I'm back from the islands' air service. They need a fixed-wing cargo drone to carry urgent medicine and mail between small airfields when the ferries stop, because a crewed flight for one parcel costs too much. Between freight runs, the same aircraft is to sample methane around gas platforms. With two sister services they would take 12 a year.

What they ask for:

- Freight of 4 kg, normally a carton of 300 x 140 x 90 mm.
- 500 km without refuelling, and no more than 45 kg at take-off.
- Short grass strips: a stall below 17 m/s fully loaded, and 150 mm under the propeller when standing.
- Gusts of 3 g upward and 1.5 g downward, and touch-downs of 3 g, all at full mass.
- A span under 4.2 m for their shared hangar. Taken apart, the largest piece goes into a van space of 2.8 x 1.5 x 1.1 m. Two people must rig it in ten minutes, with no cable to join by hand.
- The motor must stop if the flight computer loses power, and also by a hand switch at least 1.2 m from the propeller.
- Rain and salt air, all year.

They supply three units. The methane analyser is 74 x 182 x 70 mm over its flange, weighs 0.6 kg and breathes through its underside. The satellite terminal is 76 x 56 x 24 mm, and the air-traffic transponder 54 x 44 x 10 mm.

They can pay about £60,000 for each aircraft. At that price, we can put no more than £3,000 into tooling for the whole airframe. Remember what we are: a small wood and sheet-metal shop with two fitters, and we don't laminate glass or carbon.

## Design

**Five hundred kilometres decides the power**

I size for the full 45 kg. With a lift-to-drag ratio of 8, drag is 441 / 8 = 55 N, and 500 km takes 27.6 MJ. At 60% propeller efficiency, the shaft must give 12.8 kWh. Batteries at 200 Wh/kg would weigh 64 kg, more than the whole aircraft may. A two-stroke burning 0.6 kg/kWh needs 7.7 kg, or 10.4 litres, so the tank holds about 11.

The motor is a bought 170 cc flat twin driving a 762 mm propeller directly. Its 13 N m at 6,500 rpm is 8.8 kW. Cruise at 30 m/s takes under 3 kW, and the rest is for grass and climb.

**Enough wing for a short strip**

Two panels of constant 505 mm chord, with the strip of fuselage between them, give 1.9 m². A clean wing with a lift coefficient of 1.3 stalls at 17.1 m/s at 45 kg, which is too fast. Flaps 758 mm long that drop 60 degrees should raise the coefficient to about 1.65, and the stall falls to 15.2 m/s.

**Freight on top, wing underneath**

A high wing would carry its joining tube across the loading opening. With a low wing, the tube passes beneath the tank, the freight floor lies 12 mm above the tank, and the whole freight bay opens under one hatch. The empty aircraft balances near x = 80 mm. The tank's middle is at 50, and the carton's at 18 when it lies against its stop. Eight kilograms of fuel and four of freight then move the balance back by (8 x 30 + 4 x 62) / 40.4 = 12 mm, or 2.4% of the chord. That puts it at about 34% of the chord, where stability is still to be tested in flight. The analyser sits behind the tank over a hole in the belly. The two radios stand ahead of the freight stop.

**A tail that fits the van**

One central fin with the area of both tip fins, at the same chord, would stand over 1.2 m high, and the van allows 1.1. Two fins at the ends of the tailplane reach about 840 mm. Each is braced by a bent aluminium strip.

**Plywood instead of moulds**

Moulded composite shells would be light, but their moulds would use up the tooling money, and we don't laminate. So the airframe is laser-cut plywood and sawn spruce, which locate each other by tabs and notches. The fuselage sides are 1.5 mm thick, with 3 mm doublers along the loaded part. The wing has 0.8 mm skins, bent hot over a form; constant chord lets one form serve its whole length. Fins, elevators and rudders are cedar, and flaps and ailerons have foam cores.

Three covers are formed over plugs: the hatch and rear deck in polycarbonate, the cowl in PPSU because it sits round a hot engine. The deck is bonded with elastic adhesive, as it grows more with heat than the wood. The polyethylene tank is rotationally moulded, which gives a seamless vessel with its own sump.

**What 3 g does to the wing**

At 45 kg and 3 g, each panel lifts 662 N. Acting 880 mm from the root, that bends the joiner with 583 N m. The joiner is a 7075 tube, 40 mm across with a 2.5 mm wall; its section modulus of 2,600 mm³ gives 224 MPa, under half its yield. Its locking screw lies fore and aft, in the plane that bending leaves unstressed.

Where the tube ends, the spar carries 311 N m. Its two spruce caps, 30 x 8 mm and 65.7 mm apart, see 4.7 kN, or 20 MPa without help from the skins. With aviation's usual factor of 1.5 it becomes 30 MPa, and spruce crushes near 38. Caps 20 mm wide would save about 0.25 kg, but would see about 45 MPa. A proof load still comes before flight.

**Standing and landing on grass**

Each main leg is a 10 mm plate of 7075, 52 mm wide at the belly. A 3 g touch-down puts 662 N on it, 388 mm out: 257 N m over 867 mm³, or 296 MPa. A bar inside carries this moment across to the other leg. The nose wheel trails on a fork with a gas spring. The propeller stands about 180 mm clear of the ground, and keeps about 100 mm with the nose leg fully in.

**Ten servos and what the air asks**

All servos are bought in one size with two gearings. I assume 35 m/s for the normal surfaces and 21 m/s for the flaps, with estimated hinge-moment coefficients.

- Flap at 60 degrees: 270 Pa x 0.080 m² x 0.105 m = 2.3 N m. The servo holds 2.6 x 1.1 = 2.9.
- Aileron: 1.7 N m asked, 3.2 held.
- Elevator and rudder: 0.8 N m each, with 1.6 and 1.4 held.
- Steering: 2.6 x 1.7 = 4.4 N m, which over 127 mm of trail is 35 N at the tyre, about its grip. A spring in the servo arm gives way to blows.
- Throttle: 1.2 N m on a 22 mm lever is 55 N, ample for a butterfly.

At stall, the steering servo pulls 7 N m / 25 mm = 280 N with its arm square to the rod. Off centre I estimate up to 340 N, still to be tested. The wheel pushes this rod as well as pulling it, while the air only pulls on a lowered flap's rod. It therefore has a 4 mm body where the others are plain M3.

**Keeping the engine's shake out**

Four M6 screws hold the engine to the firewall, through silicone cushions on both of the firewall's faces. The rubber works in compression, and the engine stays on if it fails. I estimate that the hub sinks 1.3 mm for each g, still to be measured. The cowl's 76 mm hole leaves 9 mm round the 58 mm crank flange. Corrugated steel hoses let the exhaust move with the engine.

**Power, wiring and stopping**

Two flight batteries and the generator feed the servos through ideal diodes, so one dead source doesn't take the others down. Every servo has its own fuse. Keyed plugs at the wing roots and tail mate as those parts go on. No cable crosses a hinge, because every servo sits on the fixed side.

The ignition has its own battery. In series with it are a toggle on the left of the boom and a cut that opens when the autopilot's signal fails. A bulkhead parts the tank from the batteries and the power board, except for the looms' slot and a drain hole under the tank floor, and the open space over its top, beneath the hatch. All three can pass petrol vapour. Before release, the slot must be sealed round the looms, the drain led out through the belly instead, and the front bay given a sealed lid.

**Building and servicing**

The frames and floors go into one doubler, then the other doubler, the firewall, the sides and the belly close the box. Sleeve, joiner and deck follow, then landing gear, engine, electrics and tank. Tail, wings, cowl, propeller and hatch come last. In the field, each wing slides onto the joiner and takes two screws. Batteries charge in place under the hatch, and four screws free the freight floor above the tank.

**Check against the brief**

- Freight: met. 4 kg on the floor, with room for 347 mm of length, 164 mm between the strap slots, and about 105 mm above the floor at the carton's upper corners.
- Range: to be tested. At 45 kg the estimate leaves only 0.6 litre spare.
- Take-off mass: to be weighed. 28.4 kg dry, 4 of freight and 8 of fuel make 40.4 kg; the cedar and plywood may add 3.
- Stall: to be tested; 15.2 m/s estimated at 45 kg.
- Propeller clearance: met, about 180 mm standing.
- Gusts and touch-downs: both are to be tested, by proof load and drop. The spar caps are the weak spot, at 30 MPa of spruce's 38 with the factor of 1.5.
- Span: met, 3,810 mm over the tip fittings.
- Van: met. 2,500 mm long, 945 high with the blades upright, and about 1,420 wide with both rudders swung out.
- Rigging in ten minutes: to be tested. No cable is joined by hand.
- Stopping: the toggle is met, 1.37 m behind the propeller; the automatic cut is to be tested.
- The customer's three units: met for space. The analyser's 74 x 182 mm lie in a bay of 108 x 235, and both radios fit on the freight floor at full size.
- Methane sampling: not shown. The exhaust leaves 68 mm ahead of the analyser's inlet and 195 below it; if trial samples pick it up, the outlets must be led further aft.
- Rain and salt: to be tested. Outer wood is painted or filmed, and the belly drains. The joiner and gear bar are bare 7075, which salt pits, so they must be anodised.
- Price and tooling: not costed. Laser-cut wood, formed covers and bought servos serve them. The tank's mould, the covers' plugs and the wing's form still need quotes against the £3,000, and parts and labour a sum against the £60,000.
- Twelve a year: not shown until the two fitters' hours for each aircraft are added up.

I see three more weaknesses, and accept only the first. The cowl comes off only after the propeller and its backplate.

There are no wheel brakes. From the motor's rated 10 kW, even a perfect 762 mm propeller pulls less than 500 N at a standstill. The kit, which isn't in the model yet, therefore holds two lines rated for 2 kN each and a ground anchor, which is pulled to 1 kN wherever it is set, 4 m behind the main wheels. Each line runs taut from the anchor round the top of a main leg, close beside the fuselage, and back to one pin. The height matters, because the propeller pulls 565 mm above the ground, and the empty aircraft resists tipping over its nose wheel with only 279 N x 0.45 m = 126 N m. Lines at the axles, 100 mm up, would leave 500 N x 0.465 m = 233 N m to tip it onto the propeller; at 340 mm they leave 113, and their slope down to the anchor takes off another 500 x 0.34 / 4 x 0.51 = 22. Once everyone else is clear, the person at the anchor pulls the pin with the motor idling, and the lines slip off as the aircraft rolls. That slip is to be tried by towing the aircraft by hand, before the motor's first run in it.

The master toggle only holds the servo supply off, so a broken lead leaves it on. That is safe in flight, but on the ground a live flap can trap a hand, and unplugging the flight batteries for each rigging would leave cables to join by hand. A switch on the right of the nose therefore cuts both batteries, each on its own contacts, and its key comes out only when it is off. With the motor stopped, whoever leads the rigging takes the key before anyone handles a wing or flap. The switch is only 0.3 m behind the propeller, so the ignition toggle must be off whenever anyone goes to it.

design.py (build123d, millimetres) builds the pieces and their assembly, and ends with product, the parts list, where each made piece names the folder of its shop programs. Its other words: bodies: what moves as one, the first standing still; joins: how the copies of a body hold; joints: a tree, each at 0 in the pose drawn; stops: copies that meet at the end of a range; loops: pins that close a linkage; rolls: how it runs on the floor; cables: drawn only; order: each copy with the way it comes from, and how far; show: about six seconds of the product at work; along: threaded on before the wire is fixed; yearly: how many are made in a year; spec: the ratings, loads, sizes and flows of such a product; drives: what moves each axis; tools: tool points with their payload; balances: it walks, flies, swims or balances. Part 1 of 5:

FILE: design.py
"""Long-range cargo drone: a built-up plywood airframe with a flat-twin engine, twin fins and tricycle gear.

Airframe axes: x forward from the main axle, y to the left, z up from the belly.
"""

import math
from bisect import bisect
from functools import cache

from build123d import *


# ---------------------------------------------------------------- sizes

TAIL_SKIN, SKIN, WALL, PLY, PLATE, SHELF, SLAB = 0.6, 0.8, 1.5, 3, 6, 9, 12  # the plywood sheets
FIT, GLUE = 0.2, 0.1  # play of a tab in its slot, and the glue line under the deck
CLEAR = {3: 3.4, 4: 4.5, 5: 5.5, 6: 6.6, 8: 8.4}  # clearance holes for screws
PILOT = {2.2: 1.6, 2.9: 2.0, 3.5: 2.5}  # pilot holes for tapping screws
TEE_NUT = 5.5, 15, 6  # M4: barrel, flange, length

# Fuselage
HALF, SILL, DECK_Z = 122, 228, 210
INNER, BAY = HALF - WALL, HALF - WALL - PLY  # half widths between the sides and between the doublers
WAIST_X, TAIL_X, TAPER = -290, -1510, 4.3
CHIN_X, CHIN_RISE, TAIL_RISE, PANEL_BEND = 275, 6, 6.2, 300
SEAM_SLOPE, SEAM_GAP = 40, 1.5  # the joint between hatch and rear deck
FIREWALL_X, THRUST_Z, DOWNTHRUST = 525, 176, 2
FRAME_X, FRAME_TOP, LOOM_SLOT_Z = (250, -156, -270), 225, 72  # rear faces of the bulkhead and the frames
FORMER_X = (-400, -690, -980, -1255)  # rear faces of the formers
FRAME_RIM, FORMER_RIM, FRAME_TAB_Z, TAB = 20, 16, (40, 190), 30
LONGERON, LONGERON_X, LONGERON_LENGTH, DECK_RAIL, DECK_RAIL_LENGTH = 8, -312, 1135, 6, 935
DOUBLER_END, FORMER_TAB_Z, FINGER_Z, CORNER_BLOCK_Z = -520, (60, 170), (-110, 10), (-140, 40)  # the last two from the thrust line
CLEAT, CLEAT_HALF, CLEAT_SCREW_Y = 15, 88, 70
GEAR_PLATE_X, GEAR_CHEEK, GUTTER, SILENCER_PLATE_X, SILENCER_PLATE_Y = (-110, 40), 18, 12, (42, 248), 86
TANK_FLOOR_Z, BATTERY_FLOOR_Z, LEDGE_Z, FREIGHT_FLOOR_Z = 81, 33, 112, 235  # undersides
FRONT_BAY_X, LEDGE_WIDTH = (256, 436), 24
FREIGHT_X, FREIGHT_HALF, FREIGHT_RAIL, FREIGHT_STOP_X, FREIGHT_STRAP_PITCH, FREIGHT_STRAP_Y = 70, 97, (8, 30), 168, 150, 82
HATCH_SCREW_X, HATCH_SCREW_Z, HATCH_Z, HATCH_SEAL = (177, -245), 219, 230, (4, 3)
HATCH_OPENING, TONGUE, ARCH_GAP = 100, (11, 12), 2  # half width; length and width; round the firewall's top
SHIELD_X, SHIELD_Y, SHIELD_SHEET, SHIELD_GAP = (30, 262), 90, 0.5, 5
SWITCH_AT, SWITCH_HOLE, SWITCH_GUARD = {"Ignition": (-589, 60), "Master": (-1072, 113)}, 6.2, (30, 2, 5)  # guard: diameter, floor, rim
CHARGE_AT, CHARGE_PITCH = (463, 135), 30
CUTOFF_AT, CUTOFF_SIZE, CUTOFF_PITCH, CUTOFF_KEY = (465, 124), (48, 48, 40), 32, (18, 6.5, 12)  # the battery switch; key: diameter, neck, grip
VENTS, VENT_D = [(495, 0), (457, 0), (491, -40), (394, -54), (318, -54), (-1139, 0), (-1247, 0)], 5
AERIAL_X, AERIAL_LEAN, STUB_AERIAL_X, BELLY_AERIAL_X, BOOM_GROMMET_X = -719, 13, -421, -1487, -1415

# Covers. Rows: x, half width, height, fullness (2 is an ellipse), narrowing toward the top[, depth, fullness below]
COVER_WALL = 1.2
HATCH_ROWS = [(-400, 113.5, 77, 2.7, 0.04), (-290, 121.5, 93, 2.9, 0.07), (-160, 122, 120, 3.5, 0.16), (-60, 122, 131, 4.6, 0.22),
              (60, 122, 132, 6.5, 0.24), (90, 122, 131, 7, 0.24), (130, 122, 124, 7, 0.23), (300, 122, 93, 6, 0.16), (540, 122, 47, 3.8, 0.06)]
DECK_ROWS = [(-1270, 48.3, 39, 2.6, 0.04), (-980, 70.1, 55, 2.7, 0.04), (-690, 91.9, 73, 2.8, 0.04), (-400, 113.7, 96.5, 3.1, 0.04), (-280, 122.7, 108, 3.2, 0.04)]
FAIRING_ROWS = [(-1420, 33, 25, 2.4, 0.04), (-1340, 42, 33, 2.5, 0.04), (-1256, 49.3, 39.7, 2.6, 0.04)]
HATCH_FRONT, DECK_X = 526, (-1255, -291)
COWL_ROWS = [(0.5, 123, 104.5, 4, 0, 150, 9), (60, 120, 101.7, 4, 0, 146, 7.5), (120, 117, 98, 3.8, 0, 138, 5), (165, 113, 90, 3.6, 0, 126, 3.6),
             (200, 108, 76, 3.4, 0, 104, 2.8), (222, 99, 63, 3.1, 0, 78, 2.5), (232, 86, 54, 2.8, 0, 60, 2.4), (237, 66, 48, 2.4, 0, 49, 2.2)]
COWL_SCREW_ANGLES, COWL_LEFT_SCREW = (36, -23, -40), -10
COWL_HOLE = 76  # behind the backplate, with room for the engine to sway on its mounts
WINDOWS = {-1: [(30, 44), (112, 44), (125, 32), (125, -36), (100, -54), (42, -54), (42, 16)],
           1: [(40, 44), (134, 44), (148, 30), (148, -34), (66, -100), (54, -100), (54, 16)]}
INLET = [(55, -9), (97, -9), (95, 22), (74, 40), (46, 40), (56, 16)]
CHIN_OPENING, COWL_CORNER = (134, 102), 5.5  # how far forward, half width
BAFFLE_Z, BAFFLE_X, BAFFLE_Y = -14, 156, 40

# Wing
WING_X, WING_Z, CHORD, PANEL, DIHEDRAL, INCIDENCE = 242, 46, 505, 1760, 2.3, 2
NOSE_R, LAND = 11, 1.2  # LAND: the flat between two arcs of a skin
# Each skin: its arcs (radius, angle) from the nose to the spar, where its flat ends, and the arc behind it
FOIL = {1: ([(NOSE_R, 30), (32, 27), (95, 13), (314, 20)], -180, (850, 10.62)),
        -1: ([(NOSE_R, 50), (48, 23), (180, 11), (480, 6)], -200, (400, 5.48))}
SPAR_X, CAP_X, CAP_WIDTH, CAP_DEPTH, REAR_SPAR_X, RIB_PITCH = -152, -154, 30, 8, -395, 160  # CAP_X: the caps keep to the skins' flats
HINGE_X, HINGE_GAP, END_GAP, FLAP_Y, AILERON_Y = -400, 2, 2.5, 110, 872
SURFACE_LENGTH = {"Flap": 758, "Aileron": 798}
FLAP_DOWN, AILERON_THROW, TAIL_THROW, STEERING_THROW, THROTTLE_THROW = 60, 20, 25, 30, 37.5
SURFACES = {"Flap": (-1, FLAP_Y, 22, 0, 13, 400), "Aileron": (1, AILERON_Y, 34, 22, 23, 1250)}  # hinged skin, start, spar's rear, nose lean, horn's x and y
HINGE_COUNT, HINGE_PITCH, LEAF_WIDTH, LEAF_LENGTH = 5, 180, 14, 16
SERVO_X, SERVO_Y = -268, (375, 1225)
JOINER_D, JOINER_WALL, SLEEVE_D, SLEEVE_BORE, SLEEVE_REACH, JOINER_REACH = 40, 2.5, 43, 40.4, 500, 493
SLEEVE_AT, RETAINER_Y, RETAINER_HOLE, JOINER_SCREW_Y = (-183, 18.6), (415, 445), 7, 36
PIN_D, PIN_AT, PLUG_D, PLUG_NOSE, PLUG_AT, ROOT_GAP = 10, [(-60, 4), (-345, 4)], 20, (16, 8), (-232, 8), 0.3
CLIP_X, PITOT_Z, PITOT_X, LAMP_AT, WHIP_AT, TIP_SCREW = (-16, -43), 3, (18, -86), (-160, 10), (-270, 11), 7.5

# Tail
STAB_X, STAB_Z, STAB_HALF, STAB_DEPTH, TAIL_HINGE_X, TAIL_GAP, TAIL_BEVEL = -1262, 221, 663, 22, -1515, 2.2, 8
STAB_SPAR, STAB_FRONT_SPAR, STAB_RIB = 8, 6, 12
STAB_RIB_Y = {"Centre rib": 20, "Brace rib": 455, "Cover rib": 578, "Tail tip rib": STAB_HALF - STAB_RIB / 2}
STAB_PLY_RIB_Y, STAB_BOLT_X, TAIL_PLUG_X, STAB_CABLE_X = (165, 310), (-1295, -1480), -1390, -1365
ELEVATOR_Y, ELEVATOR_CHORD, ELEVATOR_DEPTH, ELEVATOR_MITRE = (33, 640), 75, 18, 35
ELEVATOR_BAYS, ELEVATOR_BAY_X = [(108, 218), (228, 338), (362, 472), (482, 582)], (0, 42)
FIN, FILM, FIN_Z, FIN_NOSE, FIN_TIP_X, FIN_TIP_R = 8, 0.1, (174, 560), (-1244, 193), -1446, 25
FIN_BAYS = [[(-1498, 254), (-1313, 254), (-1356, 340), (-1498, 340)], [(-1498, 357), (-1366, 357), (-1409, 437), (-1498, 437)]]
FIN_SCREW_X, BRACE_X, BRACE_Z = (-1328, -1486), -1436, 449
RUDDER_CHORD, RUDDER_MITRE, TAIL_HORN_X, ELEVATOR_HORN_Y, RUDDER_HORN_Z = 95, 7, 20, 53, 201
ELEVATOR_HINGE_Y, RUDDER_HINGE_Z, POINT_D, POINT_LENGTH = (95, 350, 605), (235, 349, 520), 3.5, 20
ELEVATOR_SERVO_AT, RUDDER_SERVO_AT = (-1385, 165), (-1425, 614)
COVER_X, COVER_SHEET = (-1465, -1378), 1.5

# Servos and links; standard-size servo, holes 48 x 10
SERVO_BODY, SERVO_SHAFT, SERVO_HOLES, SERVO_ARM, ARM_TOP = (40, 20), 10, (48, 10), 25, 17
BALL_RISE, HORN_HEIGHT, HORN_BASE, HORN_POST, HORN_FLAT, HORN_WELL = 4.5, 24, 20, 8, 2.5, 13
STEERING_ROD = 4, 12  # its body's diameter, and the length of each M3 end
HORN_PIN, HORN_PIN_X, HORN_PIN_HOLE = (3, 8), -7, (3.1, 4.2)  # the dowel in a horn's foot, opposite the link

# Landing gear
MAIN_TYRE, NOSE_TYRE, TRACK, AXLE_Z, PITCH = (203, 72), (165, 58), 992, -256, 3
LEG, LEG_WIDTH, LEG_SLOPE, LEG_BEND, LEG_Y = 10, (52, 34), 32, 60, (6, 455)
LEG_SAG = 2  # a leg is a spring: it is bent so many degrees further than it stands under the aircraft
LEG_BOLTS, GEAR_BAR = [(13, 22), (-13, 22), (0, 66)], [(40, 35), (14, 104), (14, 112)]
HUB_D, HUB_BARREL, HUB_WIDTH, HUB_DISH, AXLE_D, BEARING = 70, 50, 48, 6, 10, (26, 8)  # bearing 6000
HUB_SPIGOT, HUB_SCREW_R, HUB_THREAD = (28, 2), 18, 8
STRUT_AT, RAKE, STRUT_D, STRUT_WALL, STRUT_Z, LEG_VENT = (593, 28), 5, 22, 2, (-214, 78), 4
PIVOT, STRUT_PIN, NOSE_AXLE_X, LUG_EYE = (16, -208), (-68, -231), -115, (-30, -40)
FORK_GAP, FORK_SHEET, FORK_R, FORK_WEB, BARREL_D, BARREL_BORE, FORK_TRAVEL = 66, 4, 11, (16, 74), 20, 12, 20
BLOCK_Z, BLOCK_WIDTH, BLOCK_BORE, BLOCK_BOLT_Y, BLOCK_BOLT_Z = (12, 62), 36, 25, 10, (-130, -102)
ARM_Z, STEERING_ARM, STEERING_HUB, STOP_PIN_X, STOP_PIN, FLANGE = (64.2, 76.2), 42, 32, -24, (6, 20), 2

# Engine and exhaust, from the firewall along the thrust line
MOUNT_Y, MOUNT_Z, CYLINDER_X, PORT_Y, PORT_Z, PORT_BOLTS, GASKET = 40, 50, {-1: 87, 1: 105}, 75, -46, 44, 0.8
ISOLATOR, ISOLATOR_SQUEEZE, MOUNT_HOLE, MOUNT_SLEEVE, SNUBBER = (28, 13), 1.5, 18, 10, (6.4, 28, 2)  # a cushion as fitted, and its washer
DAMPER = 15, 12, 4, 8  # rubber bobbin: diameter, length, thread, stud
HUB_X, BACKPLATE, PROP_HUB, PROP_WASHER, PROP_BOLTS = 240, 4, (56, 30), 5, 34
PROP_D, PROP_PITCH, SPINNER_D, SPINNER_LENGTH = 762, 330, 102, 102
BLADE = [(24, 42, 0.62), (55, 50, 0.36), (100, 61, 0.17), (160, 62, 0.12), (230, 53, 0.1), (300, 39, 0.09), (355, 25, 0.09), (376, 15, 0.09), (PROP_D / 2, 6, 0.14)]  # radius, chord, thickness
THROTTLE_AT, THROTTLE_LEVER = (80, 25, 56), 22
PIPE_D, PIPE_WALL, PIPE_BEND, PIPE_FLANGE, PIPE_KNEE_Z, PIPE_ANGLE, PIPE_END = 25, 1, 50, 4, 44, 45, 50  # PIPE_END: from the knee
HOSE_D, HOSE_BEND, HOSE_RIB, HOSE_KNEE, HOSE_RUN_X, CUFF = 28, 80, (30, 3, 6), 80, 340, (31, 24)  # rib: diameter, width, pitch; cuff: diameter, length
CAN_D, CAN_WALL, CAN_X, CAN_Y, CAN_Z, CAN_CAP, CAN_STUB = 70, 1, (12, 255), 55, -49, 2, 42
OUTLET_D, OUTLET_DROP, CAN_MOUNT_X, CAN_MOUNT_Y = 18, 20, (62, 228), 100

# Inside
TANK_X, TANK_Y, TANK_HEIGHT, TANK_R, TANK_WALL, NECK_X, NECK_D, NECK_HEIGHT, BUNG_D = (-146, 246), 110, 136, 20, 2.5, 205, 40, 14, 25
SUMP, SUMP_X, SUMP_R, SUMP_BLEND = (60, 150, 33), 190, 10, 4  # it hangs through the tank floor's front opening
STRAP, TANK_STRAP_X, BATTERY_STRAP_X, BATTERY = (25, 1.5), (-50, 130), (311, 381), (140, 44, 50)
BATTERY_X, BATTERY_STOP = 346, 8
FUSE, FUSE_LEAD_PITCH, FUSE_Y, FUSE_Z = (16, 10, 28), 6, {"Payload": -33, "Ignition": -48}, 135  # the holders on the bulkhead's front
TRAY_X, TRAY_SHEET, DAMPER_X, DAMPER_Y = (274, 424), 2, (288, 410), 104
BOARD, BOARD_CORNER, BOARD_AT, BOARD_HOLES, STANDOFF = (140, 84, 1.6), 3, (349, 55), (130, 74), 8
BOARD_PLUGS = {"tail": (-44, 32), "left wing": (-13, 32), "right wing": (14, 32), "steering": (35, 32), "throttle": (50, 32),
               "battery 1": (58, 3), "battery 2": (58, -12), "generator": (58, -27),
               "radios": (-52, -36), "link": (-38, -36), "autopilot": (-14, -35), "master": (10, -36)}
SENSOR_X, SENSOR, SENSOR_LUG_Y = -210, (74, 150, 70), 84
IGNITION_AT, FUEL_COCK_AT, LUG_PITCH = (-78, -80), (78, -80), 84
FIREWALL_HOLES, GROMMET_HOLE = {"ignition": (-92, 24), "generator": (62, -20), "sensors": (-24, 78), "fuel": (90, 14)}, 10


# ---------------------------------------------------------------- helpers

def sin(a):
    return math.sin(math.radians(a))


def cos(a):
    return math.cos(math.radians(a))


def tan(a):
    return math.tan(math.radians(a))


X, Y, Z = Vector(1, 0, 0), Vector(0, 1, 0), Vector(0, 0, 1)
CUT = Mode.SUBTRACT
BASE = (Align.CENTER, Align.CENTER, Align.MIN)


def spot(at, *point):
    return (at * Pos(*point)).position


def way(at, direction):
    return spot(at, *direction) - at.position


def frame(origin, z, x=None):
    return Plane(origin, x_dir=x, z_dir=z).location


def across(at, symmetric="y"):
    """The same place on the other side of the aircraft, for a piece that is symmetric across that axis of its own."""
    flip = lambda v, sign=1: Vector(v.X, -v.Y, v.Z) * sign
    return frame(flip(at.position), flip(way(at, Z), -1 if symmetric == "z" else 1), flip(way(at, X), -1 if symmetric == "x" else 1))


def both(*places, symmetric="y"):
    """The left places, then the right ones."""
    return [*places, *(across(at, symmetric) for at in places)]


def corners(length, width, x=0, y=0):
    return [(x + i * length / 2, y + j * width / 2) for i in (-1, 1) for j in (-1, 1)]


def panel(x0, x1, y0, y1, r=0, mode=Mode.ADD):
    """A rectangle of the open sketch, by its limits."""
    with Locations(((x0 + x1) / 2, (y0 + y1) / 2)):
        size = abs(x1 - x0), abs(y1 - y0)
        RectangleRounded(*size, r, mode=mode) if r else Rectangle(*size, mode=mode)


def holes(points, d):
    """Round holes in the open sketch."""
    with Locations(*points):
        Circle(d / 2, mode=CUT)


def outline(points, r=0):
    """A polygon as a face, with its corners rounded."""
    turn = sum(a[0] * b[1] - a[1] * b[0] for a, b in zip(points, [*points[1:], points[0]]))
    face = Face(Wire.make_polygon([tuple(p) for p in (points if turn > 0 else points[::-1])]))
    return face.fillet_2d(r, face.vertices()) if r else face


def block(x0, x1, y0, y1, z0, z1, mode=Mode.ADD):
    """A box of the open part, by its limits."""
    with Locations(((x0 + x1) / 2, (y0 + y1) / 2, (z0 + z1) / 2)):
        Box(abs(x1 - x0), abs(y1 - y0), abs(z1 - z0), mode=mode)


def rod(start, direction, d, length, mode=Mode.ADD):
    """A cylinder of the open part, or a hole in it."""
    with Locations(frame(start, direction)):
        Cylinder(d / 2, length, align=BASE, mode=mode)


def half_section(points):
    """Points (radius, z) as a face to revolve about z."""
    return Plane.XZ * outline(points)


def walk(path, offset=0):
    """The straights (a, b) and arcs (a, middle, b) of a path (start, heading, steps), offset to its left.
    A step is a length, or (radius, angle) with left turns positive."""
    start, heading, steps = path
    left = lambda h: Vector(-sin(h), cos(h))
    here, out = Vector(*start), []
    for step in steps:
        if isinstance(step, tuple):
            r, angle = math.copysign(step[0], step[1]), step[1]
            centre = here + left(heading) * r
            out.append([centre - left(heading + angle * k) * (r - offset) for k in (0, 0.5, 1)])
            heading += angle
            here = centre - left(heading) * r
        else:
            ahead = here + left(heading - 90) * step
            out.append([p + left(heading) * offset for p in (here, ahead)])
            here = ahead
    return out


def curves(segments):
    return [Edge.make_line(*s) if len(s) == 2 else Edge.make_three_point_arc(*s) for s in segments]


def between(a, b):
    """The face between two runs of segments that go the same way."""
    return Face(Wire(curves([*a, [a[-1][-1], b[-1][-1]], *(s[::-1] for s in b[::-1]), [b[0][0], a[0][0]]])))


def band(path, thickness):
    """The section of a bent sheet whose underside is the path."""
    return between(walk(path), walk(path, thickness))


def through(points, radii):
    """The path along a polyline with rounded corners."""
    legs = [Vector(*b) - Vector(*a) for a, b in zip(points, points[1:])]
    headings = [math.degrees(math.atan2(v.Y, v.X)) for v in legs]
    turns = [(b - a + 180) % 360 - 180 for a, b in zip(headings, headings[1:])]
    back = [0, *(r * tan(abs(t) / 2) for r, t in zip(radii, turns)), 0]
    steps = [legs[0].length - back[1]]
    for k, bend in enumerate(zip(radii, turns), 1):
        steps += [bend, legs[k].length - back[k] - back[k + 1]]
    return points[0], headings[0], steps


def row_at(rows, x):
    """A cover's row at any x, on curves that never overshoot the given rows."""
    k = min(max(bisect([r[0] for r in rows], x) - 1, 0), len(rows) - 2)
    step = rows[k + 1][0] - rows[k][0]
    t, out = (x - rows[k][0]) / step, []
    for i in range(1, len(rows[0])):
        rates = [(b[i] - a[i]) / (b[0] - a[0]) for a, b in zip(rows, rows[1:])]
        slopes = [rates[0], *(2 * p * q / (p + q) if p * q > 0 else 0 for p, q in zip(rates, rates[1:])), rates[-1]]
        out.append((1 + 2 * t) * (1 - t) ** 2 * rows[k][i] + t * (1 - t) ** 2 * step * slopes[k]
                   + t * t * (3 - 2 * t) * rows[k + 1][i] + t * t * (t - 1) * step * slopes[k + 1])
    return out


def skin_point(rows, x, angle, depth=0):
    """A point of a cover's section at x, round from the left side, so deep under its outer face."""
    def outer(x, angle):
        half, high, full, lean, *below = row_at(rows, x)
        if below and sin(angle) < 0:
            high, full = below
        r = (abs(cos(angle)) ** full + abs(sin(angle)) ** full) ** (-1 / full)
        return Vector(x, half * r * cos(angle) * (1 - lean * r * sin(angle)), high * r * sin(angle))

    normal = (outer(x, angle + 0.1) - outer(x, angle - 0.1)).cross(outer(x + 0.1, angle) - outer(x - 0.1, angle)).normalized()
    flat = Vector(0, normal.Y, normal.Z)
    point = outer(x, angle) - flat * (depth / flat.length ** 2)
    return Vector(x, point.Y, 0) if angle in (0, 180) else point


def cover_curve(rows, x, depth=0):
    closed = len(rows[0]) > 5
    angles = range(-90, 270, 6) if closed else range(0, 181, 6)
    return Edge.make_spline([skin_point(rows, x, a, depth) for a in angles], periodic=closed, parameters=list(range(len(angles) + closed)))


def cover_section(rows, x, depth=0):
    curve = cover_curve(rows, x, depth)
    return Face(Wire([curve] if curve.is_closed else [curve, Edge.make_line(curve @ 1, curve @ 0)]))


def stations(rows, step):
    """Where a cover is lofted: at each row, and evenly between."""
    xs = [r[0] for r in rows]
    return [a + (b - a) * k / n for a, b in zip(xs, xs[1:]) for n in [max(round((b - a) / step), 1)] for k in range(n)] + xs[-1:]


def wall_sections(rows, step, depths=(0, COVER_WALL)):
    """The sections of a cover that is open below."""
    pairs = [[cover_curve(rows, x, depth) for depth in depths] for x in stations(rows, step)]
    return [Face(Wire([a, Edge.make_line(a @ 1, b @ 1), b.reversed(), Edge.make_line(b @ 0, a @ 0)])) for a, b in pairs]


def end_view(face):
    """A section across x, laid into a sketch as (y, z)."""
    return Plane.YZ.offset(face.center().X).to_local_coords(face)


def side_y(x):
    """Half the fuselage's width."""
    return HALF - max(WAIST_X - x, 0) * tan(TAPER)


def belly_z(x):
    return max(WAIST_X - x, 0) * tan(TAIL_RISE) + max(x - CHIN_X, 0) * tan(CHIN_RISE)


def on_side(x, z):
    """A place on the left side of the boom: x forward along it, z outward."""
    return Pos(x, side_y(x), z) * Rot(0, 0, TAPER) * Rot(-90, 0, 0)


def under_boom(x):
    """A place in the middle of the boom's belly, with z outward."""
    return Pos(x, 0, belly_z(x)) * Rot(0, TAIL_RISE, 0) * Rot(180, 0, 0)


def firewall_x(z, behind=0):
    return FIREWALL_X + (z - THRUST_Z) * tan(DOWNTHRUST) - behind / cos(DOWNTHRUST)


def seam_x(z):
    return WAIST_X - (z - SILL) / tan(SEAM_SLOPE)


def skin_path(face):
    """The upper (1) or lower (-1) wing skin's outer face from nose to trailing edge, drawn bulging upward."""
    arcs, flat_end, aft = FOIL[face]
    steps = [s for arc in arcs for s in (LAND, arc)][1:]
    end = lambda: walk(((0, 0), 90, steps))[-1][-1].X
    steps += [end() - flat_end, aft]
    return (0, 0), 90, [*steps, (end() + CHORD) / cos(aft[1])]


def skin_run(face, depth=0):
    return [[Vector(p.X, face * p.Y) for p in s] for s in walk(skin_path(face), depth)]


def skin_z(face, x, depth=0):
    """Height of a wing skin on its rear straight."""
    a, b = skin_run(face, depth)[-1]
    return a.Y + (b.Y - a.Y) * (x - a.X) / (b.X - a.X)


def spar_z(face, depth=0):
    """Height of a wing skin on its flat over the spar."""
    return skin_run(face, depth)[-3][0].Y


def on_skin(face, x, y, depth=0):
    """A place on a skin's rear straight: x forward along it, z into the wing."""
    slope = face * FOIL[face][2][1]
    return frame((x, y, skin_z(face, x, depth)), Vector(sin(slope), 0, -cos(slope)) * face, (cos(slope), 0, sin(slope)))


# ---------------------------------------------------------------- frames of reference

STANCE = Pos(0, 0, MAIN_TYRE[0] / 2) * Rot(0, -PITCH, 0) * Pos(0, 0, -AXLE_Z)
FIRE = Pos(FIREWALL_X, 0, THRUST_Z) * Rot(0, DOWNTHRUST, 0)
WING = Pos(WING_X, HALF, WING_Z) * Rot(DIHEDRAL, 0, 0) * Rot(0, -INCIDENCE, 0)
ROOT = Pos(WING_X, HALF + ROOT_GAP + PLATE / 2, WING_Z + (ROOT_GAP + PLATE / 2) * tan(DIHEDRAL)) * Rot(0, -INCIDENCE, 0)
TIP = WING * Pos(0, PANEL, 0)
STRUT = Pos(STRUT_AT[0], 0, STRUT_AT[1]) * Rot(0, -RAKE, 0)
STAB = Pos(0, 0, STAB_Z)
FIN_Y = STAB_HALF + FILM + FIN / 2
SLEEVE = spot(WING, SLEEVE_AT[0], 0, SLEEVE_AT[1])
JOINER = Pos(SLEEVE.X, 0, SLEEVE.Z) * Rot(0, -INCIDENCE, 0)
WEDGE = FOIL[1][2][1] + FOIL[-1][2][1]  # the angle of the trailing edge
NOSE_AXLE = NOSE_AXLE_X, (NOSE_TYRE[0] / 2 - spot(STANCE * STRUT, NOSE_AXLE_X, 0, 0).Z) / cos(PITCH + RAKE)
BLOCK_FOOT = STRUT.inverse() * FIRE  # the firewall as the steering block sees it
TAIL_SIDE = on_side(*ELEVATOR_SERVO_AT)
STEERING_BALL = spot(STRUT, 0, STEERING_ARM, ARM_Z[1] + BALL_RISE)
STEERING_SHELF = FIRE * Pos(-75, STEERING_ARM - SERVO_ARM, BLOCK_BOLT_Z[1] - 8)
THROTTLE_SHELF = FIRE * Pos(-75, THROTTLE_AT[1] - ARM_TOP, THROTTLE_AT[2] + THROTTLE_LEVER - SERVO_ARM) * Rot(-90, 0, 0)
HATCH_RAIL_X = WAIST_X + 4, firewall_x(SILL, SLAB) - 2


def sleeve_in_wing(y):
    """Where the level joiner passes the rising wing, so far from the root."""
    start, along = spot(WING.inverse(), *SLEEVE), way(WING.inverse(), Y)
    return start + along * ((y - start.Y) / along.Y)


def root_y(x, z):
    """Where the upright root rib ends, in the rising wing's axes."""
    return (ROOT_GAP + PLATE + (z * cos(INCIDENCE) + x * sin(INCIDENCE)) * sin(DIHEDRAL)) / cos(DIHEDRAL)


def hinge_line(kind):
    """The flap's or aileron's own frame, at the middle of its hinge: x forward along the hinged skin, z into the wing."""
    face, start = SURFACES[kind][:2]
    return on_skin(face, HINGE_X, start + SURFACE_LENGTH[kind] / 2, 1.5 * SKIN)


def far_skin(kind):
    """The skin opposite the hinge, in that frame: origin at its trailing edge's outer corner, z into the wing."""
    face, start = SURFACES[kind][:2]
    return hinge_line(kind).inverse() * on_skin(-face, -CHORD, start + SURFACE_LENGTH[kind] / 2)


def far_z(kind, x, depth=0):
    edge = spot(far_skin(kind), 0, 0, depth)
    return edge.Z + (x - edge.X) * tan(WEDGE)


def far_nose(kind, depth):
    """Where the leaning nose of a flap or aileron meets its far skin."""
    lean = tan(SURFACES[kind][3])
    z = far_z(kind, -HINGE_GAP, depth) / (1 + lean * tan(WEDGE))
    return -HINGE_GAP - z * lean, z


def horn_seat(kind, hand=1):
    """The foot of a wing horn on the lower skin, in the surface's frame, with z pointing away from it."""
    face, start, _, _, back, y = SURFACES[kind]
    y = -face * hand * (y - start - SURFACE_LENGTH[kind] / 2)
    if face < 0:
        return frame((-back, y, -1.5 * SKIN), -Z, Y)
    return frame((-back, y, far_z(kind, -back)), -way(far_skin(kind), Z), -Y)


def horn_pin(seat, turn=1):
    """Where the dowel stands in a horn's seat; turn is -1 if the horn faces the other way."""
    return spot(seat, turn * HORN_PIN_X, 0, 0)


def horn_grip(kind):
    """From a horn's foot to the seat of its screw's head."""
    return {"Flap": 22, "Aileron": 22, "Elevator": 12, "Rudder": 6.4}[kind]


def tail_section(chord, depth):
    return [(-TAIL_GAP, -POINT_D), (-TAIL_GAP, POINT_D), (-TAIL_BEVEL, depth / 2), (-chord, 1), (-chord, -1), (-TAIL_BEVEL, -depth / 2)]


def tail_slope(chord, depth):
    return math.degrees(math.atan((depth / 2 - 1) / (chord - TAIL_BEVEL)))


def tail_horn_seat(chord, depth, z):
    """The foot of a horn on the -y face of a tail surface that runs along z."""
    slope = tail_slope(chord, depth)
    return frame((-TAIL_HORN_X, -depth / 2 + (TAIL_HORN_X - TAIL_BEVEL) * tan(slope), z), (-sin(slope), -cos(slope), 0), Z)


def servo_holes():
    return corners(*SERVO_HOLES, x=SERVO_SHAFT)


def servo_pocket():
    """Cuts a servo's pocket and pilot holes in the open sketch, about its shaft."""
    with Locations((SERVO_SHAFT, 0)):
        Rectangle(SERVO_BODY[0] + 1, SERVO_BODY[1] + 1, mode=CUT)
    holes(servo_holes(), PILOT[2.9])


# ---------------------------------------------------------------- fuselage

SIDE_PATH = through([(FIREWALL_X + 5, HALF), (WAIST_X, HALF), (TAIL_X, side_y(TAIL_X))], [PANEL_BEND])
DOUBLER_PATH = (SIDE_PATH[0][0], INNER), SIDE_PATH[1], [SIDE_PATH[2][0], (PANEL_BEND - WALL, TAPER), WAIST_X - DOUBLER_END]
BELLY_FRONT = firewall_x(belly_z(FIREWALL_X) + WALL, SLAB) - 0.05
BELLY_PATH = through([(x, belly_z(x)) for x in (TAIL_X, WAIST_X, CHIN_X, BELLY_FRONT)], [PANEL_BEND] * 2)
# What stands between the doublers: its x limits, its underside, its thickness and the x of its tabs
SHELVES = {"Gear plate": (GEAR_PLATE_X, WALL, SLAB, [-90, 20]),
           "Tank floor": ((FRAME_X[1] + PLATE, FRAME_X[0]), TANK_FLOOR_Z, PLATE, [-110, 15, 200]),
           "Battery floor": ((FRONT_BAY_X[0], BATTERY_X + BATTERY[0] / 2 + BATTERY_STOP + 2), BATTERY_FLOOR_Z, PLY, [278, 406]),
           "Tray ledge": (FRONT_BAY_X, LEDGE_Z, PLATE, [300, 410])}
DRAIN_X, DRAIN_Y = -250, 104  # the tank's vent hose leaves by the right hole, and the rear bay drains through the left
COWL_SEAT = SLAB / 2  # the cowl's screws stand in the middle of its ring
CHARGE_SCREWS = [(CHARGE_AT[0], CHARGE_AT[1] + j * CHARGE_PITCH / 2) for j in (1, -1)]
CUTOFF_SCREWS = [(CUTOFF_AT[0], CUTOFF_AT[1] + j * CUTOFF_PITCH / 2) for j in (1, -1)]


def wall_holes(hand):
    """Cuts what passes through both a side and its doubler in the open sketch."""
    at_root = lambda x, z: (spot(ROOT, x, 0, z).X, spot(ROOT, x, 0, z).Z)
    holes([(SLEEVE.X, SLEEVE.Z)], SLEEVE_D + FIT)
    holes([at_root(*p) for p in PIN_AT], PIN_D + FIT)
    holes([at_root(*PLUG_AT)], PLUG_D + FIT)
    holes([(x, HATCH_SCREW_Z) for x in HATCH_SCREW_X], CLEAR[4])
    if hand > 0:
        holes(CHARGE_SCREWS, CLEAR[3])
    else:
        holes(CUTOFF_SCREWS, CLEAR[3])
        holes([CUTOFF_AT], CUTOFF_KEY[0] + 2 * FIT)


def make_side(hand):
    low = belly_z(firewall_x(0))
    with BuildPart() as side:
        extrude(band(SIDE_PATH, WALL), amount=SILL, dir=Z)
        with BuildSketch(Plane.XZ):
            add(outline([(firewall_x(low), low), (firewall_x(SILL), SILL), (WAIST_X, SILL), (WAIST_X, DECK_Z),
                         (TAIL_X - 5, DECK_Z), (TAIL_X - 5, belly_z(TAIL_X - 5)), (WAIST_X, 0), (CHIN_X, 0)]))
            wall_holes(hand)
        extrude(amount=-HALF - 1, mode=Mode.INTERSECT)
        with BuildSketch(Plane(TAIL_SIDE)):
            with Locations((SERVO_SHAFT, 0)):
                Rectangle(SERVO_BODY[0] + 1, SERVO_BODY[1] + 1)
            with Locations(*servo_holes()):
                Circle(1.5)
        extrude(amount=-WALL - 1, mode=CUT)
        if hand > 0:
            for at in SWITCH_AT.values():
                rod(spot(on_side(*at), 0, 0, 1), -way(on_side(*at), Z), SWITCH_HOLE, WALL + 2, CUT)
        else:
            mirror(about=Plane.XZ, mode=Mode.REPLACE)
    return side.part


def make_doubler(hand):
    """Its fingers pass through the firewall's edge. It is bent round the waist, and runs on between the longerons, which it splices to the box."""
    fire = lambda x, z: (spot(FIRE, x, 0, z).X, spot(FIRE, x, 0, z).Z)
    front = lambda z: (firewall_x(z, SLAB), z)
    fingers = [fire(x, z + j * TAB / 2) for z in FINGER_Z for x, j in ((-SLAB, -1), (-FIT, -1), (-FIT, 1), (-SLAB, 1))]
    step, top, low = LONGERON_X + 1, DECK_Z - LONGERON, lambda x: (x, belly_z(x) + WALL + LONGERON + 0.25)
    splice = [(WAIST_X, SILL), (WAIST_X, DECK_Z), (step, DECK_Z), (step, top), (DOUBLER_END, top), (DOUBLER_END, top - 12), (DOUBLER_END + 90, 150), (DOUBLER_END + 90, 80),
              (DOUBLER_END, low(DOUBLER_END)[1] + 12), low(DOUBLER_END), low(step), (step, belly_z(step) + WALL + 0.05)]
    with BuildPart() as doubler:
        extrude(band(DOUBLER_PATH, PLY), amount=SILL, dir=Z)
        with BuildSketch(Plane.XZ):
            add(outline([(FRAME_X[2] - 3, WALL), (CHIN_X - 15, WALL), (CHIN_X + 15, belly_z(CHIN_X + 15) + WALL + 0.02), front(belly_z(BELLY_FRONT) + WALL + 0.05),
                         *fingers, front(SILL), *splice]))
            wall_holes(hand)
            for x, thickness, levels in (*((x, PLATE, FRAME_TAB_Z) for x in FRAME_X), (FORMER_X[0] - FIT, PLY + 2 * FIT, FORMER_TAB_Z)):  # the former meets it askew
                for z in levels:
                    panel(x - FIT / 2, x + thickness + FIT / 2, z - (TAB + FIT) / 2, z + (TAB + FIT) / 2, mode=CUT)
            for _, z, thickness, tabs in SHELVES.values():
                for x in tabs:
                    panel(x - (TAB + FIT) / 2, x + (TAB + FIT) / 2, z - FIT / 2, z + thickness + FIT / 2, mode=CUT)
            for x0, x1, z0, z1 in ((-130, 35, 100, 195), (60, 230, 100, 195), (-248, -175, 40, 190), (275, 445, 135, 200), (-380, -315, 70, 160)):
                panel(x0, x1, z0, z1, 12, CUT)
        extrude(amount=-HALF, mode=Mode.INTERSECT)
        if hand < 0:
            mirror(about=Plane.XZ, mode=Mode.REPLACE)
    return doubler.part


def make_stick(length, width, height):
    """Longerons, rails, stops and glue blocks."""
    with BuildPart() as stick:
        block(0, length, -width / 2, width / 2, -height / 2, height / 2)
    return stick.part


def make_belly():
    with BuildPart() as belly:
        extrude(Plane.XZ * band(BELLY_PATH, WALL), amount=HALF, both=True)
        with BuildSketch():
            edge = [(FIREWALL_X, INNER), (WAIST_X + 12, INNER), *((x, side_y(x) - WALL - 0.03) for x in (WAIST_X - 12, TAIL_X - 5))]
            add(outline([*edge, *((x, -y) for x, y in edge[::-1])]))
            holes([(x, j * y) for x, y in LEG_BOLTS for j in (1, -1)], CLEAR[6])
            holes([(x, j * CAN_MOUNT_Y) for x in CAN_MOUNT_X for j in (1, -1)], CLEAR[4])
            holes([(SENSOR_X, 0)], 21)  # the methane sensor breathes here
            holes([(DRAIN_X, j * DRAIN_Y) for j in (1, -1)], GROMMET_HOLE)
            holes(VENTS, VENT_D)
        extrude(amount=SILL, mode=Mode.INTERSECT)
        for x, d in ((BELLY_AERIAL_X, 6.5), (BOOM_GROMMET_X, GROMMET_HOLE)):
            rod(spot(under_boom(x), 0, 0, 1), -way(under_boom(x), Z), d, WALL + 2, CUT)
    return belly.part


SHIELD_EDGE = [(SHIELD_Y, 0), (SHIELD_Y - 12, 0), (SHIELD_Y - 22, -SHIELD_GAP)]
SHIELD_PATH = through([*((-y, z) for y, z in SHIELD_EDGE), *SHIELD_EDGE[::-1]], [4 * SHIELD_SHEET] * 4)


def make_heat_shield():
    """Stands off the belly over the silencers; the propeller's wash blows through the gap."""
    with BuildPart() as shield:
        extrude(Plane.YZ.offset(SHIELD_X[0]) * band(SHIELD_PATH, -SHIELD_SHEET), amount=SHIELD_X[1] - SHIELD_X[0], dir=X)
    return shield.part


def make_frame(bulkhead=False):
    """The bulkhead parts the tank from the electrics, and is open only under the tank floor."""
    with BuildPart() as ring:
        with BuildSketch(Plane.YZ):
            panel(-BAY, BAY, WALL, FRAME_TOP)
            panel(-CLEAT_HALF, CLEAT_HALF, WALL, FREIGHT_FLOOR_Z)
            for z in FRAME_TAB_Z:
                panel(-INNER, INNER, z - TAB / 2, z + TAB / 2)
            panel(FRAME_RIM - BAY, BAY - FRAME_RIM, WALL + FRAME_RIM, LOOM_SLOT_Z if bulkhead else FRAME_TOP - FRAME_RIM, 20, CUT)
            holes([(y, WALL) for y in ((0,) if bulkhead else (DRAIN_Y, -DRAIN_Y))], GUTTER)  # limber holes
        extrude(amount=PLATE)
    return ring.part


def shelf_blank(name):
    """Adds a floor with its tabs to the open sketch."""
    (x0, x1), _, _, tabs = SHELVES[name]
    panel(x0, x1, -BAY, BAY)
    for x in tabs:
        panel(x - TAB / 2, x + TAB / 2, -INNER, INNER)


def strap_slots(xs, y):
    for x in xs:
        for j in (1, -1):
            panel(x - STRAP[0] / 2 - 1, x + STRAP[0] / 2 + 1, j * y, j * (y + 4.5), mode=CUT)


def make_gear_plate():
    """One on each side of the gutter, by which the belly drains aft."""
    (x0, x1), _, _, tabs = SHELVES["Gear plate"]
    with BuildPart() as plate:
        with BuildSketch():
            add(outline([(x0, BAY), (x0, LEG_BOLTS[-1][1]), (-x1, GUTTER / 2), (x1, GUTTER / 2), (x1, BAY)]))
            for x in tabs:
                panel(x - TAB / 2, x + TAB / 2, BAY - 1, INNER)
            holes(LEG_BOLTS, CLEAR[6])
        extrude(amount=SLAB / 2, both=True)
    return plate.part


def make_gear_cheek():
    """Glued into the corner of gear plate and doubler, over the bar's end: it takes the twist of a wheel's drag."""
    notch = GEAR_BAR[-1][0] + 1
    with BuildPart() as cheek:
        with BuildSketch(Plane.XZ):
            panel(*GEAR_PLATE_X, 0, GEAR_CHEEK)
            panel(-notch, notch, 0, LEG + GLUE, mode=CUT)
        extrude(amount=SLAB / 2, both=True)
    return cheek.part


def gear_bar_outline():
    half = [*GEAR_BAR, *((-x, y) for x, y in GEAR_BAR[::-1])]
    return outline([*half, *((-x, -y) for x, y in half)], 6)


def make_gear_bar():
    """Takes the legs' screws, and carries their moment from one leg to the other."""
    with BuildPart() as bar:
        with BuildSketch():
            add(gear_bar_outline())
            holes([(x, j * y) for x, y in LEG_BOLTS for j in (1, -1)], 6)
        extrude(amount=LEG)
    return bar.part


def make_silencer_plate():
    with BuildPart() as plate:
        with BuildSketch():
            panel(*SILENCER_PLATE_X, SILENCER_PLATE_Y, BAY)
            holes([(x, CAN_MOUNT_Y) for x in CAN_MOUNT_X], TEE_NUT[0])
        extrude(amount=PLATE / 2, both=True)
    return plate.part


def make_sensor_plate():
    with BuildPart() as plate:
        with BuildSketch():
            panel(FRAME_X[2] + PLATE - SENSOR_X, FRAME_X[1] - SENSOR_X, -SENSOR_LUG_Y - 10, SENSOR_LUG_Y + 10)
            panel(-30, 30, -60, 60, 12, CUT)
            holes(corners(60, 2 * SENSOR_LUG_Y), PILOT[2.9])
        extrude(amount=SLAB)
    return plate.part


def make_tank_floor():
    with BuildPart() as floor:
        with BuildSketch():
            shelf_blank("Tank floor")
            strap_slots(TANK_STRAP_X, TANK_Y)
            for x0, x1 in ((-130, -72), (-28, 108), (152, 230)):
                panel(x0, x1, -85, 85, 15, CUT)
        extrude(amount=PLATE)
    return floor.part


def make_battery_floor():
    with BuildPart() as floor:
        with BuildSketch():
            shelf_blank("Battery floor")
            strap_slots(BATTERY_STRAP_X, 2 * BATTERY[1])
        extrude(amount=PLY)
    return floor.part


def make_tray_ledge():
    with BuildPart() as ledge:
        with BuildSketch():
            panel(*FRONT_BAY_X, BAY - LEDGE_WIDTH, BAY)
            for x in SHELVES["Tray ledge"][3]:
                panel(x - TAB / 2, x + TAB / 2, BAY - 1, INNER)
            holes([(x, DAMPER_Y) for x in DAMPER_X], TEE_NUT[0])
        extrude(amount=PLATE / 2, both=True)
    return ledge.part


def make_cleat():
    with BuildPart() as cleat:
        block(-CLEAT / 2, CLEAT / 2, -CLEAT_HALF, CLEAT_HALF, -CLEAT, 0)
        for j in (1, -1):
            rod((0, j * CLEAT_SCREW_Y, 0), -Z, PILOT[2.9], CLEAT, CUT)
    return cleat.part


CLEAT_X = FRAME_X[0] + PLATE + CLEAT / 2, FRAME_X[2] + PLATE + CLEAT / 2
FREIGHT_STRAP_X = [FREIGHT_X + j * FREIGHT_STRAP_PITCH / 2 for j in (-1, 1)]
FREIGHT_FLOOR_X = CLEAT_X[1] - CLEAT / 2, CLEAT_X[0] + CLEAT / 2
RADIO_X, RADIO_Y, COMPASS_X, COMPASS_SLOT_Y = 218, 58, -200, 76
# Length, width, height
STICKS = {"Longeron": (LONGERON_LENGTH, LONGERON, LONGERON), "Deck rail": (DECK_RAIL_LENGTH, DECK_RAIL, DECK_RAIL),
          "Corner block": (CORNER_BLOCK_Z[1] - CORNER_BLOCK_Z[0], CLEAT, CLEAT), "Battery stop": (4 * BATTERY[1], BATTERY_STOP, BATTERY_STOP),
          "Freight rail": (FREIGHT_FLOOR_X[1] - FREIGHT_FLOOR_X[0], *FREIGHT_RAIL), "Freight stop": (2 * (FREIGHT_HALF - FREIGHT_RAIL[0]), *FREIGHT_RAIL)}


def make_freight_floor():
    with BuildPart() as floor:
        with BuildSketch():
            panel(*FREIGHT_FLOOR_X, -FREIGHT_HALF, FREIGHT_HALF)
            holes([(x, j * CLEAT_SCREW_Y) for x in CLEAT_X for j in (1, -1)], 3.2)
            holes([(NECK_X, 0)], NECK_D + 14)
            with Locations((COMPASS_X, COMPASS_SLOT_Y)):
                SlotOverall(40, 16, mode=CUT)
            strap_slots(FREIGHT_STRAP_X, FREIGHT_STRAP_Y)
        extrude(amount=PLY)
    return floor.part


def make_servo_shelf():
    """Tabbed into the firewall, for the steering servo and for the throttle servo."""
    with BuildPart() as shelf:
        with BuildSketch():
            panel(-24, 75 - SLAB, -22, 22)
            panel(0, 75, -TAB / 2, TAB / 2)
            servo_pocket()
        extrude(amount=-SHELF)
    return shelf.part


def make_servo_pad():
    with BuildPart() as pad:
        with BuildSketch():
            panel(-24, 44, -18, 18, 4)
            servo_pocket()
        extrude(amount=-SHELF)
    return pad.part


def firewall_arch(depth):
    """The firewall's top as a section under the hatch, so far inside the hatch's wall."""
    return Pos(0, HATCH_Z - THRUST_Z) * end_view(cover_section(HATCH_ROWS, HATCH_FRONT - 2.5, COVER_WALL + depth))


def make_firewall():
    low = belly_z(BELLY_FRONT) - THRUST_Z  # the belly butts against it
    steering_rod = spot(FIRE.inverse(), *STEERING_BALL)
    with BuildPart() as wall:
        with BuildSketch(Plane.YZ):
            add(firewall_arch(ARCH_GAP))
            panel(-INNER, INNER, low, HATCH_Z - THRUST_Z)
            tongue_top = HATCH_Z + PLY + FIT / 2 - THRUST_Z
            for j in (1, -1):
                panel(j * (HATCH_OPENING - 0.5), j * (HATCH_OPENING + TONGUE[1] + 0.5), tongue_top - 3 * PLY, tongue_top, mode=CUT)
                for z in FINGER_Z:
                    panel(j * (BAY - FIT / 2), j * HALF, z - (TAB + FIT) / 2, z + (TAB + FIT) / 2, mode=CUT)
            holes(corners(2 * MOUNT_Y, 2 * MOUNT_Z), MOUNT_HOLE)
            holes([(j * BLOCK_BOLT_Y, z) for z in BLOCK_BOLT_Z for j in (1, -1)], CLEAR[5])
            holes([(y, z + j * LUG_PITCH / 2) for y, z in (IGNITION_AT, FUEL_COCK_AT) for j in (1, -1)], PILOT[2.9])
            holes(FIREWALL_HOLES.values(), GROMMET_HOLE)
            with Locations((steering_rod.Y - 5, steering_rod.Z - 12)):
                RectangleRounded(24, 16, 5, mode=CUT)
            with Locations((THROTTLE_AT[1] + BALL_RISE, THROTTLE_AT[2] + THROTTLE_LEVER - 2)):
                SlotOverall(18, 12, rotation=90, mode=CUT)
            for shelf, size in ((STEERING_SHELF, (TAB, SHELF)), (THROTTLE_SHELF, (SHELF, TAB))):
                tab = spot(FIRE.inverse() * shelf, 0, 0, -SHELF / 2)
                with Locations((tab.Y, tab.Z)):
                    Rectangle(size[0] + FIT, size[1] + FIT, mode=CUT)
        extrude(amount=-SLAB)
    return wall.part

def longeron_place(low):
    """The front end of a left longeron, with its x running aft."""
    aft = Vector(-1, -tan(TAPER), tan(TAIL_RISE) if low else 0).normalized()
    inward = Vector(sin(TAPER), -cos(TAPER), 0)
    z = belly_z(LONGERON_X) + (WALL + LONGERON / 2 + 0.1) / cos(TAIL_RISE) if low else DECK_Z - LONGERON / 2
    return frame(Vector(LONGERON_X, side_y(LONGERON_X), z) + inward * (WALL + LONGERON / 2), aft.cross(inward), aft)


def make_former(x):
    """The first is tabbed into the doublers, and the last takes the tail seat's tab."""
    half, low = side_y(x) - WALL - 0.02, belly_z(x) + WALL + 0.03
    notch, doubled, last = LONGERON + 0.6, x > DOUBLER_END, x == FORMER_X[-1]
    edge = half - doubled * (PLY + 0.02)
    with BuildPart() as former:
        with BuildSketch(Plane.YZ):
            with Locations((0, DECK_Z)):
                add(end_view(cover_section(DECK_ROWS, x, COVER_WALL + 0.1)))
            panel(-edge, edge, low, DECK_Z)
            for z in FORMER_TAB_Z if doubled else []:
                panel(-half, half, z - TAB / 2, z + TAB / 2)
            for j in (1, -1):
                panel(j * (half - notch), j * HALF, DECK_Z - notch, DECK_Z + DECK_RAIL + FIT, mode=CUT)
                panel(j * (half - notch), j * HALF, 0, low + notch + 0.4, mode=CUT)
            top = DECK_Z - FORMER_RIM if last else DECK_Z + row_at(DECK_ROWS, x)[1] / 2 - 6
            panel(FORMER_RIM + 4 - half, half - FORMER_RIM - 4, low + FORMER_RIM, top, 14, CUT)
            if last:
                panel(-(TAB + FIT) / 2, (TAB + FIT) / 2, DECK_Z - PLATE - FIT / 2, DECK_Z + FIT / 2, mode=CUT)
        extrude(amount=PLY)
    return former.part


def make_tail_post():
    half = side_y(TAIL_X) - WALL - 0.02
    with BuildPart() as post:
        with BuildSketch(Plane.YZ):
            panel(-half, half, belly_z(TAIL_X) + WALL + 0.03, DECK_Z)
        extrude(amount=PLY)
    return post.part


def make_tail_seat():
    """Lies between the upper longerons and flush with them, which sets the tail's incidence."""
    step = LONGERON_X - LONGERON_LENGTH * cos(TAPER) - 1
    inside = lambda x, stick=0: (x, side_y(x) - (WALL + stick) / cos(TAPER) - 0.02)
    edge = [inside(FORMER_X[3], LONGERON), inside(step, LONGERON), inside(step), inside(TAIL_X + PLY)]
    with BuildPart() as seat:
        with BuildSketch():
            add(outline([*edge, *((x, -y) for x, y in edge[::-1])]))
            panel(FORMER_X[3] - 1, FORMER_X[3] + PLY, -TAB / 2, TAB / 2)
            holes([(x, j * STAB_RIB_Y["Centre rib"]) for x in STAB_BOLT_X for j in (1, -1)], TEE_NUT[0])
            holes([(TAIL_PLUG_X, 0)], PLUG_D + FIT)
            for x0, x1 in ((STAB_BOLT_X[0] - 15, TAIL_PLUG_X + PLUG_D), (TAIL_PLUG_X - PLUG_D, STAB_BOLT_X[1] + 15)):
                panel(x0, x1, 20 - side_y(x1), side_y(x1) - 20, 8, CUT)
        extrude(amount=-PLATE)
    return seat.part



HATCH_STEP, DECK_STEP, COWL_STEP, FAIRING_WALL = 45, 145, 16, 2


def seam_plane(base_z, shift):
    """The slanted joint behind the hatch, for a cover whose foot is at base_z; its normal points into the hatch."""
    normal = Vector(sin(SEAM_SLOPE), 0, cos(SEAM_SLOPE))
    return Plane(Vector(seam_x(base_z), 0, 0) + normal * shift, x_dir=(cos(SEAM_SLOPE), 0, -sin(SEAM_SLOPE)), z_dir=normal)


def make_hatch():
    with BuildPart() as hatch:
        add(Solid.make_loft([f.outer_wire() for f in wall_sections(HATCH_ROWS, HATCH_STEP)]))
        split(bisect_by=Plane.YZ.offset(HATCH_FRONT), keep=Keep.BOTTOM)
        split(bisect_by=seam_plane(HATCH_Z, SEAM_GAP / 2), keep=Keep.TOP)
    return hatch.part


def deck_seat(x):
    """A place on the deck's crown, square to it."""
    slope = skin_point(DECK_ROWS, x + 5, 90) - skin_point(DECK_ROWS, x - 5, 90)
    return frame(skin_point(DECK_ROWS, x, 90), slope.cross(Y), slope)


def make_rear_deck():
    with BuildPart() as deck:
        add(Solid.make_loft([f.outer_wire() for f in wall_sections(DECK_ROWS, DECK_STEP)]))
        split(bisect_by=Plane.YZ.offset(DECK_X[0]), keep=Keep.TOP)
        split(bisect_by=Plane.YZ.offset(DECK_X[1]), keep=Keep.BOTTOM)
        split(bisect_by=seam_plane(DECK_Z, -SEAM_GAP / 2), keep=Keep.BOTTOM)
        for x in (AERIAL_X, STUB_AERIAL_X):
            rod(spot(deck_seat(x), 0, 0, 2), -way(deck_seat(x), Z), 6.5, 6, CUT)
    return deck.part


def make_tail_fairing():
    with BuildPart() as fairing:
        add(Solid.make_loft([cover_section(FAIRING_ROWS, x).outer_wire() for x in stations(FAIRING_ROWS, 40)]))
        room = Solid.make_loft([cover_section(FAIRING_ROWS, x, FAIRING_WALL).outer_wire() for x in stations(FAIRING_ROWS, 40)])
        add(room.split(Plane.YZ.offset(FAIRING_ROWS[0][0] + FAIRING_WALL)).split(Plane.YZ.offset(STAB_X - 4), Keep.BOTTOM), mode=CUT)
        with BuildSketch(Plane.XZ):
            with Locations((STAB_X - 150, STAB_Z - DECK_Z + 0.05)):
                SlotOverall(300 + FIT, STAB_DEPTH + FIT)
            panel(STAB_X, TAIL_X, -1, STAB_Z - DECK_Z)
            panel(FORMER_X[3], TAIL_X, -1, 1)  # it comes off with the tailplane, so it stands clear of the sides
        extrude(amount=HALF, both=True, mode=CUT)
        for j in (1, -1):
            rod((STAB_BOLT_X[0], j * STAB_RIB_Y["Centre rib"], 0), Z, 13, 50, CUT)
    return fairing.part


def make_hatch_frame():
    """Its rails end in tongues, which hook into the firewall and hold the hatch's front down."""
    half = HALF - COVER_WALL - 0.9
    with BuildPart() as ring:
        with BuildSketch():
            panel(*HATCH_RAIL_X, -half, half)
            for j in (1, -1):
                panel(HATCH_RAIL_X[1] - 10, HATCH_RAIL_X[1] + TONGUE[0], j * HATCH_OPENING, j * (HATCH_OPENING + TONGUE[1]), 3)
            panel(FRAME_X[2] - 3, 400, -HATCH_OPENING, HATCH_OPENING, 4, CUT)
            panel(418, FIREWALL_X, -HATCH_OPENING, HATCH_OPENING, mode=CUT)
            with Locations(*[(x, j * (BAY - PLATE / 2 - 0.3)) for x in HATCH_SCREW_X for j in (1, -1)]):
                Rectangle(18 + FIT, PLATE + FIT, mode=CUT)
        extrude(amount=PLY)
    return ring.part


def make_hatch_tab():
    rise = HATCH_Z - HATCH_SCREW_Z
    with BuildPart() as tab:
        with BuildSketch():
            add(outline([(-13, rise), (-13, -8), (-7, -14), (7, -14), (13, -8), (13, rise)]))
            panel(-9, 9, 0, rise + PLY)
            holes([(0, 0)], TEE_NUT[0])
        extrude(amount=PLATE / 2, both=True)
    return tab.part


def make_hatch_seal():  # along a sill
    with BuildPart() as tape:
        block(WAIST_X + 4, HATCH_RAIL_X[1], -HATCH_SEAL[0], 0, SILL, SILL + HATCH_SEAL[1])  # as it is before the hatch squeezes it
    return tape.part


def make_front_seal():  # over the firewall's top, likewise
    with BuildPart() as tape:
        with BuildSketch(Plane.YZ.offset(-2)):
            add(firewall_arch(ARCH_GAP - HATCH_SEAL[1]))
            add(firewall_arch(ARCH_GAP), mode=CUT)
        extrude(amount=-2 * HATCH_SEAL[0])
    return tape.part
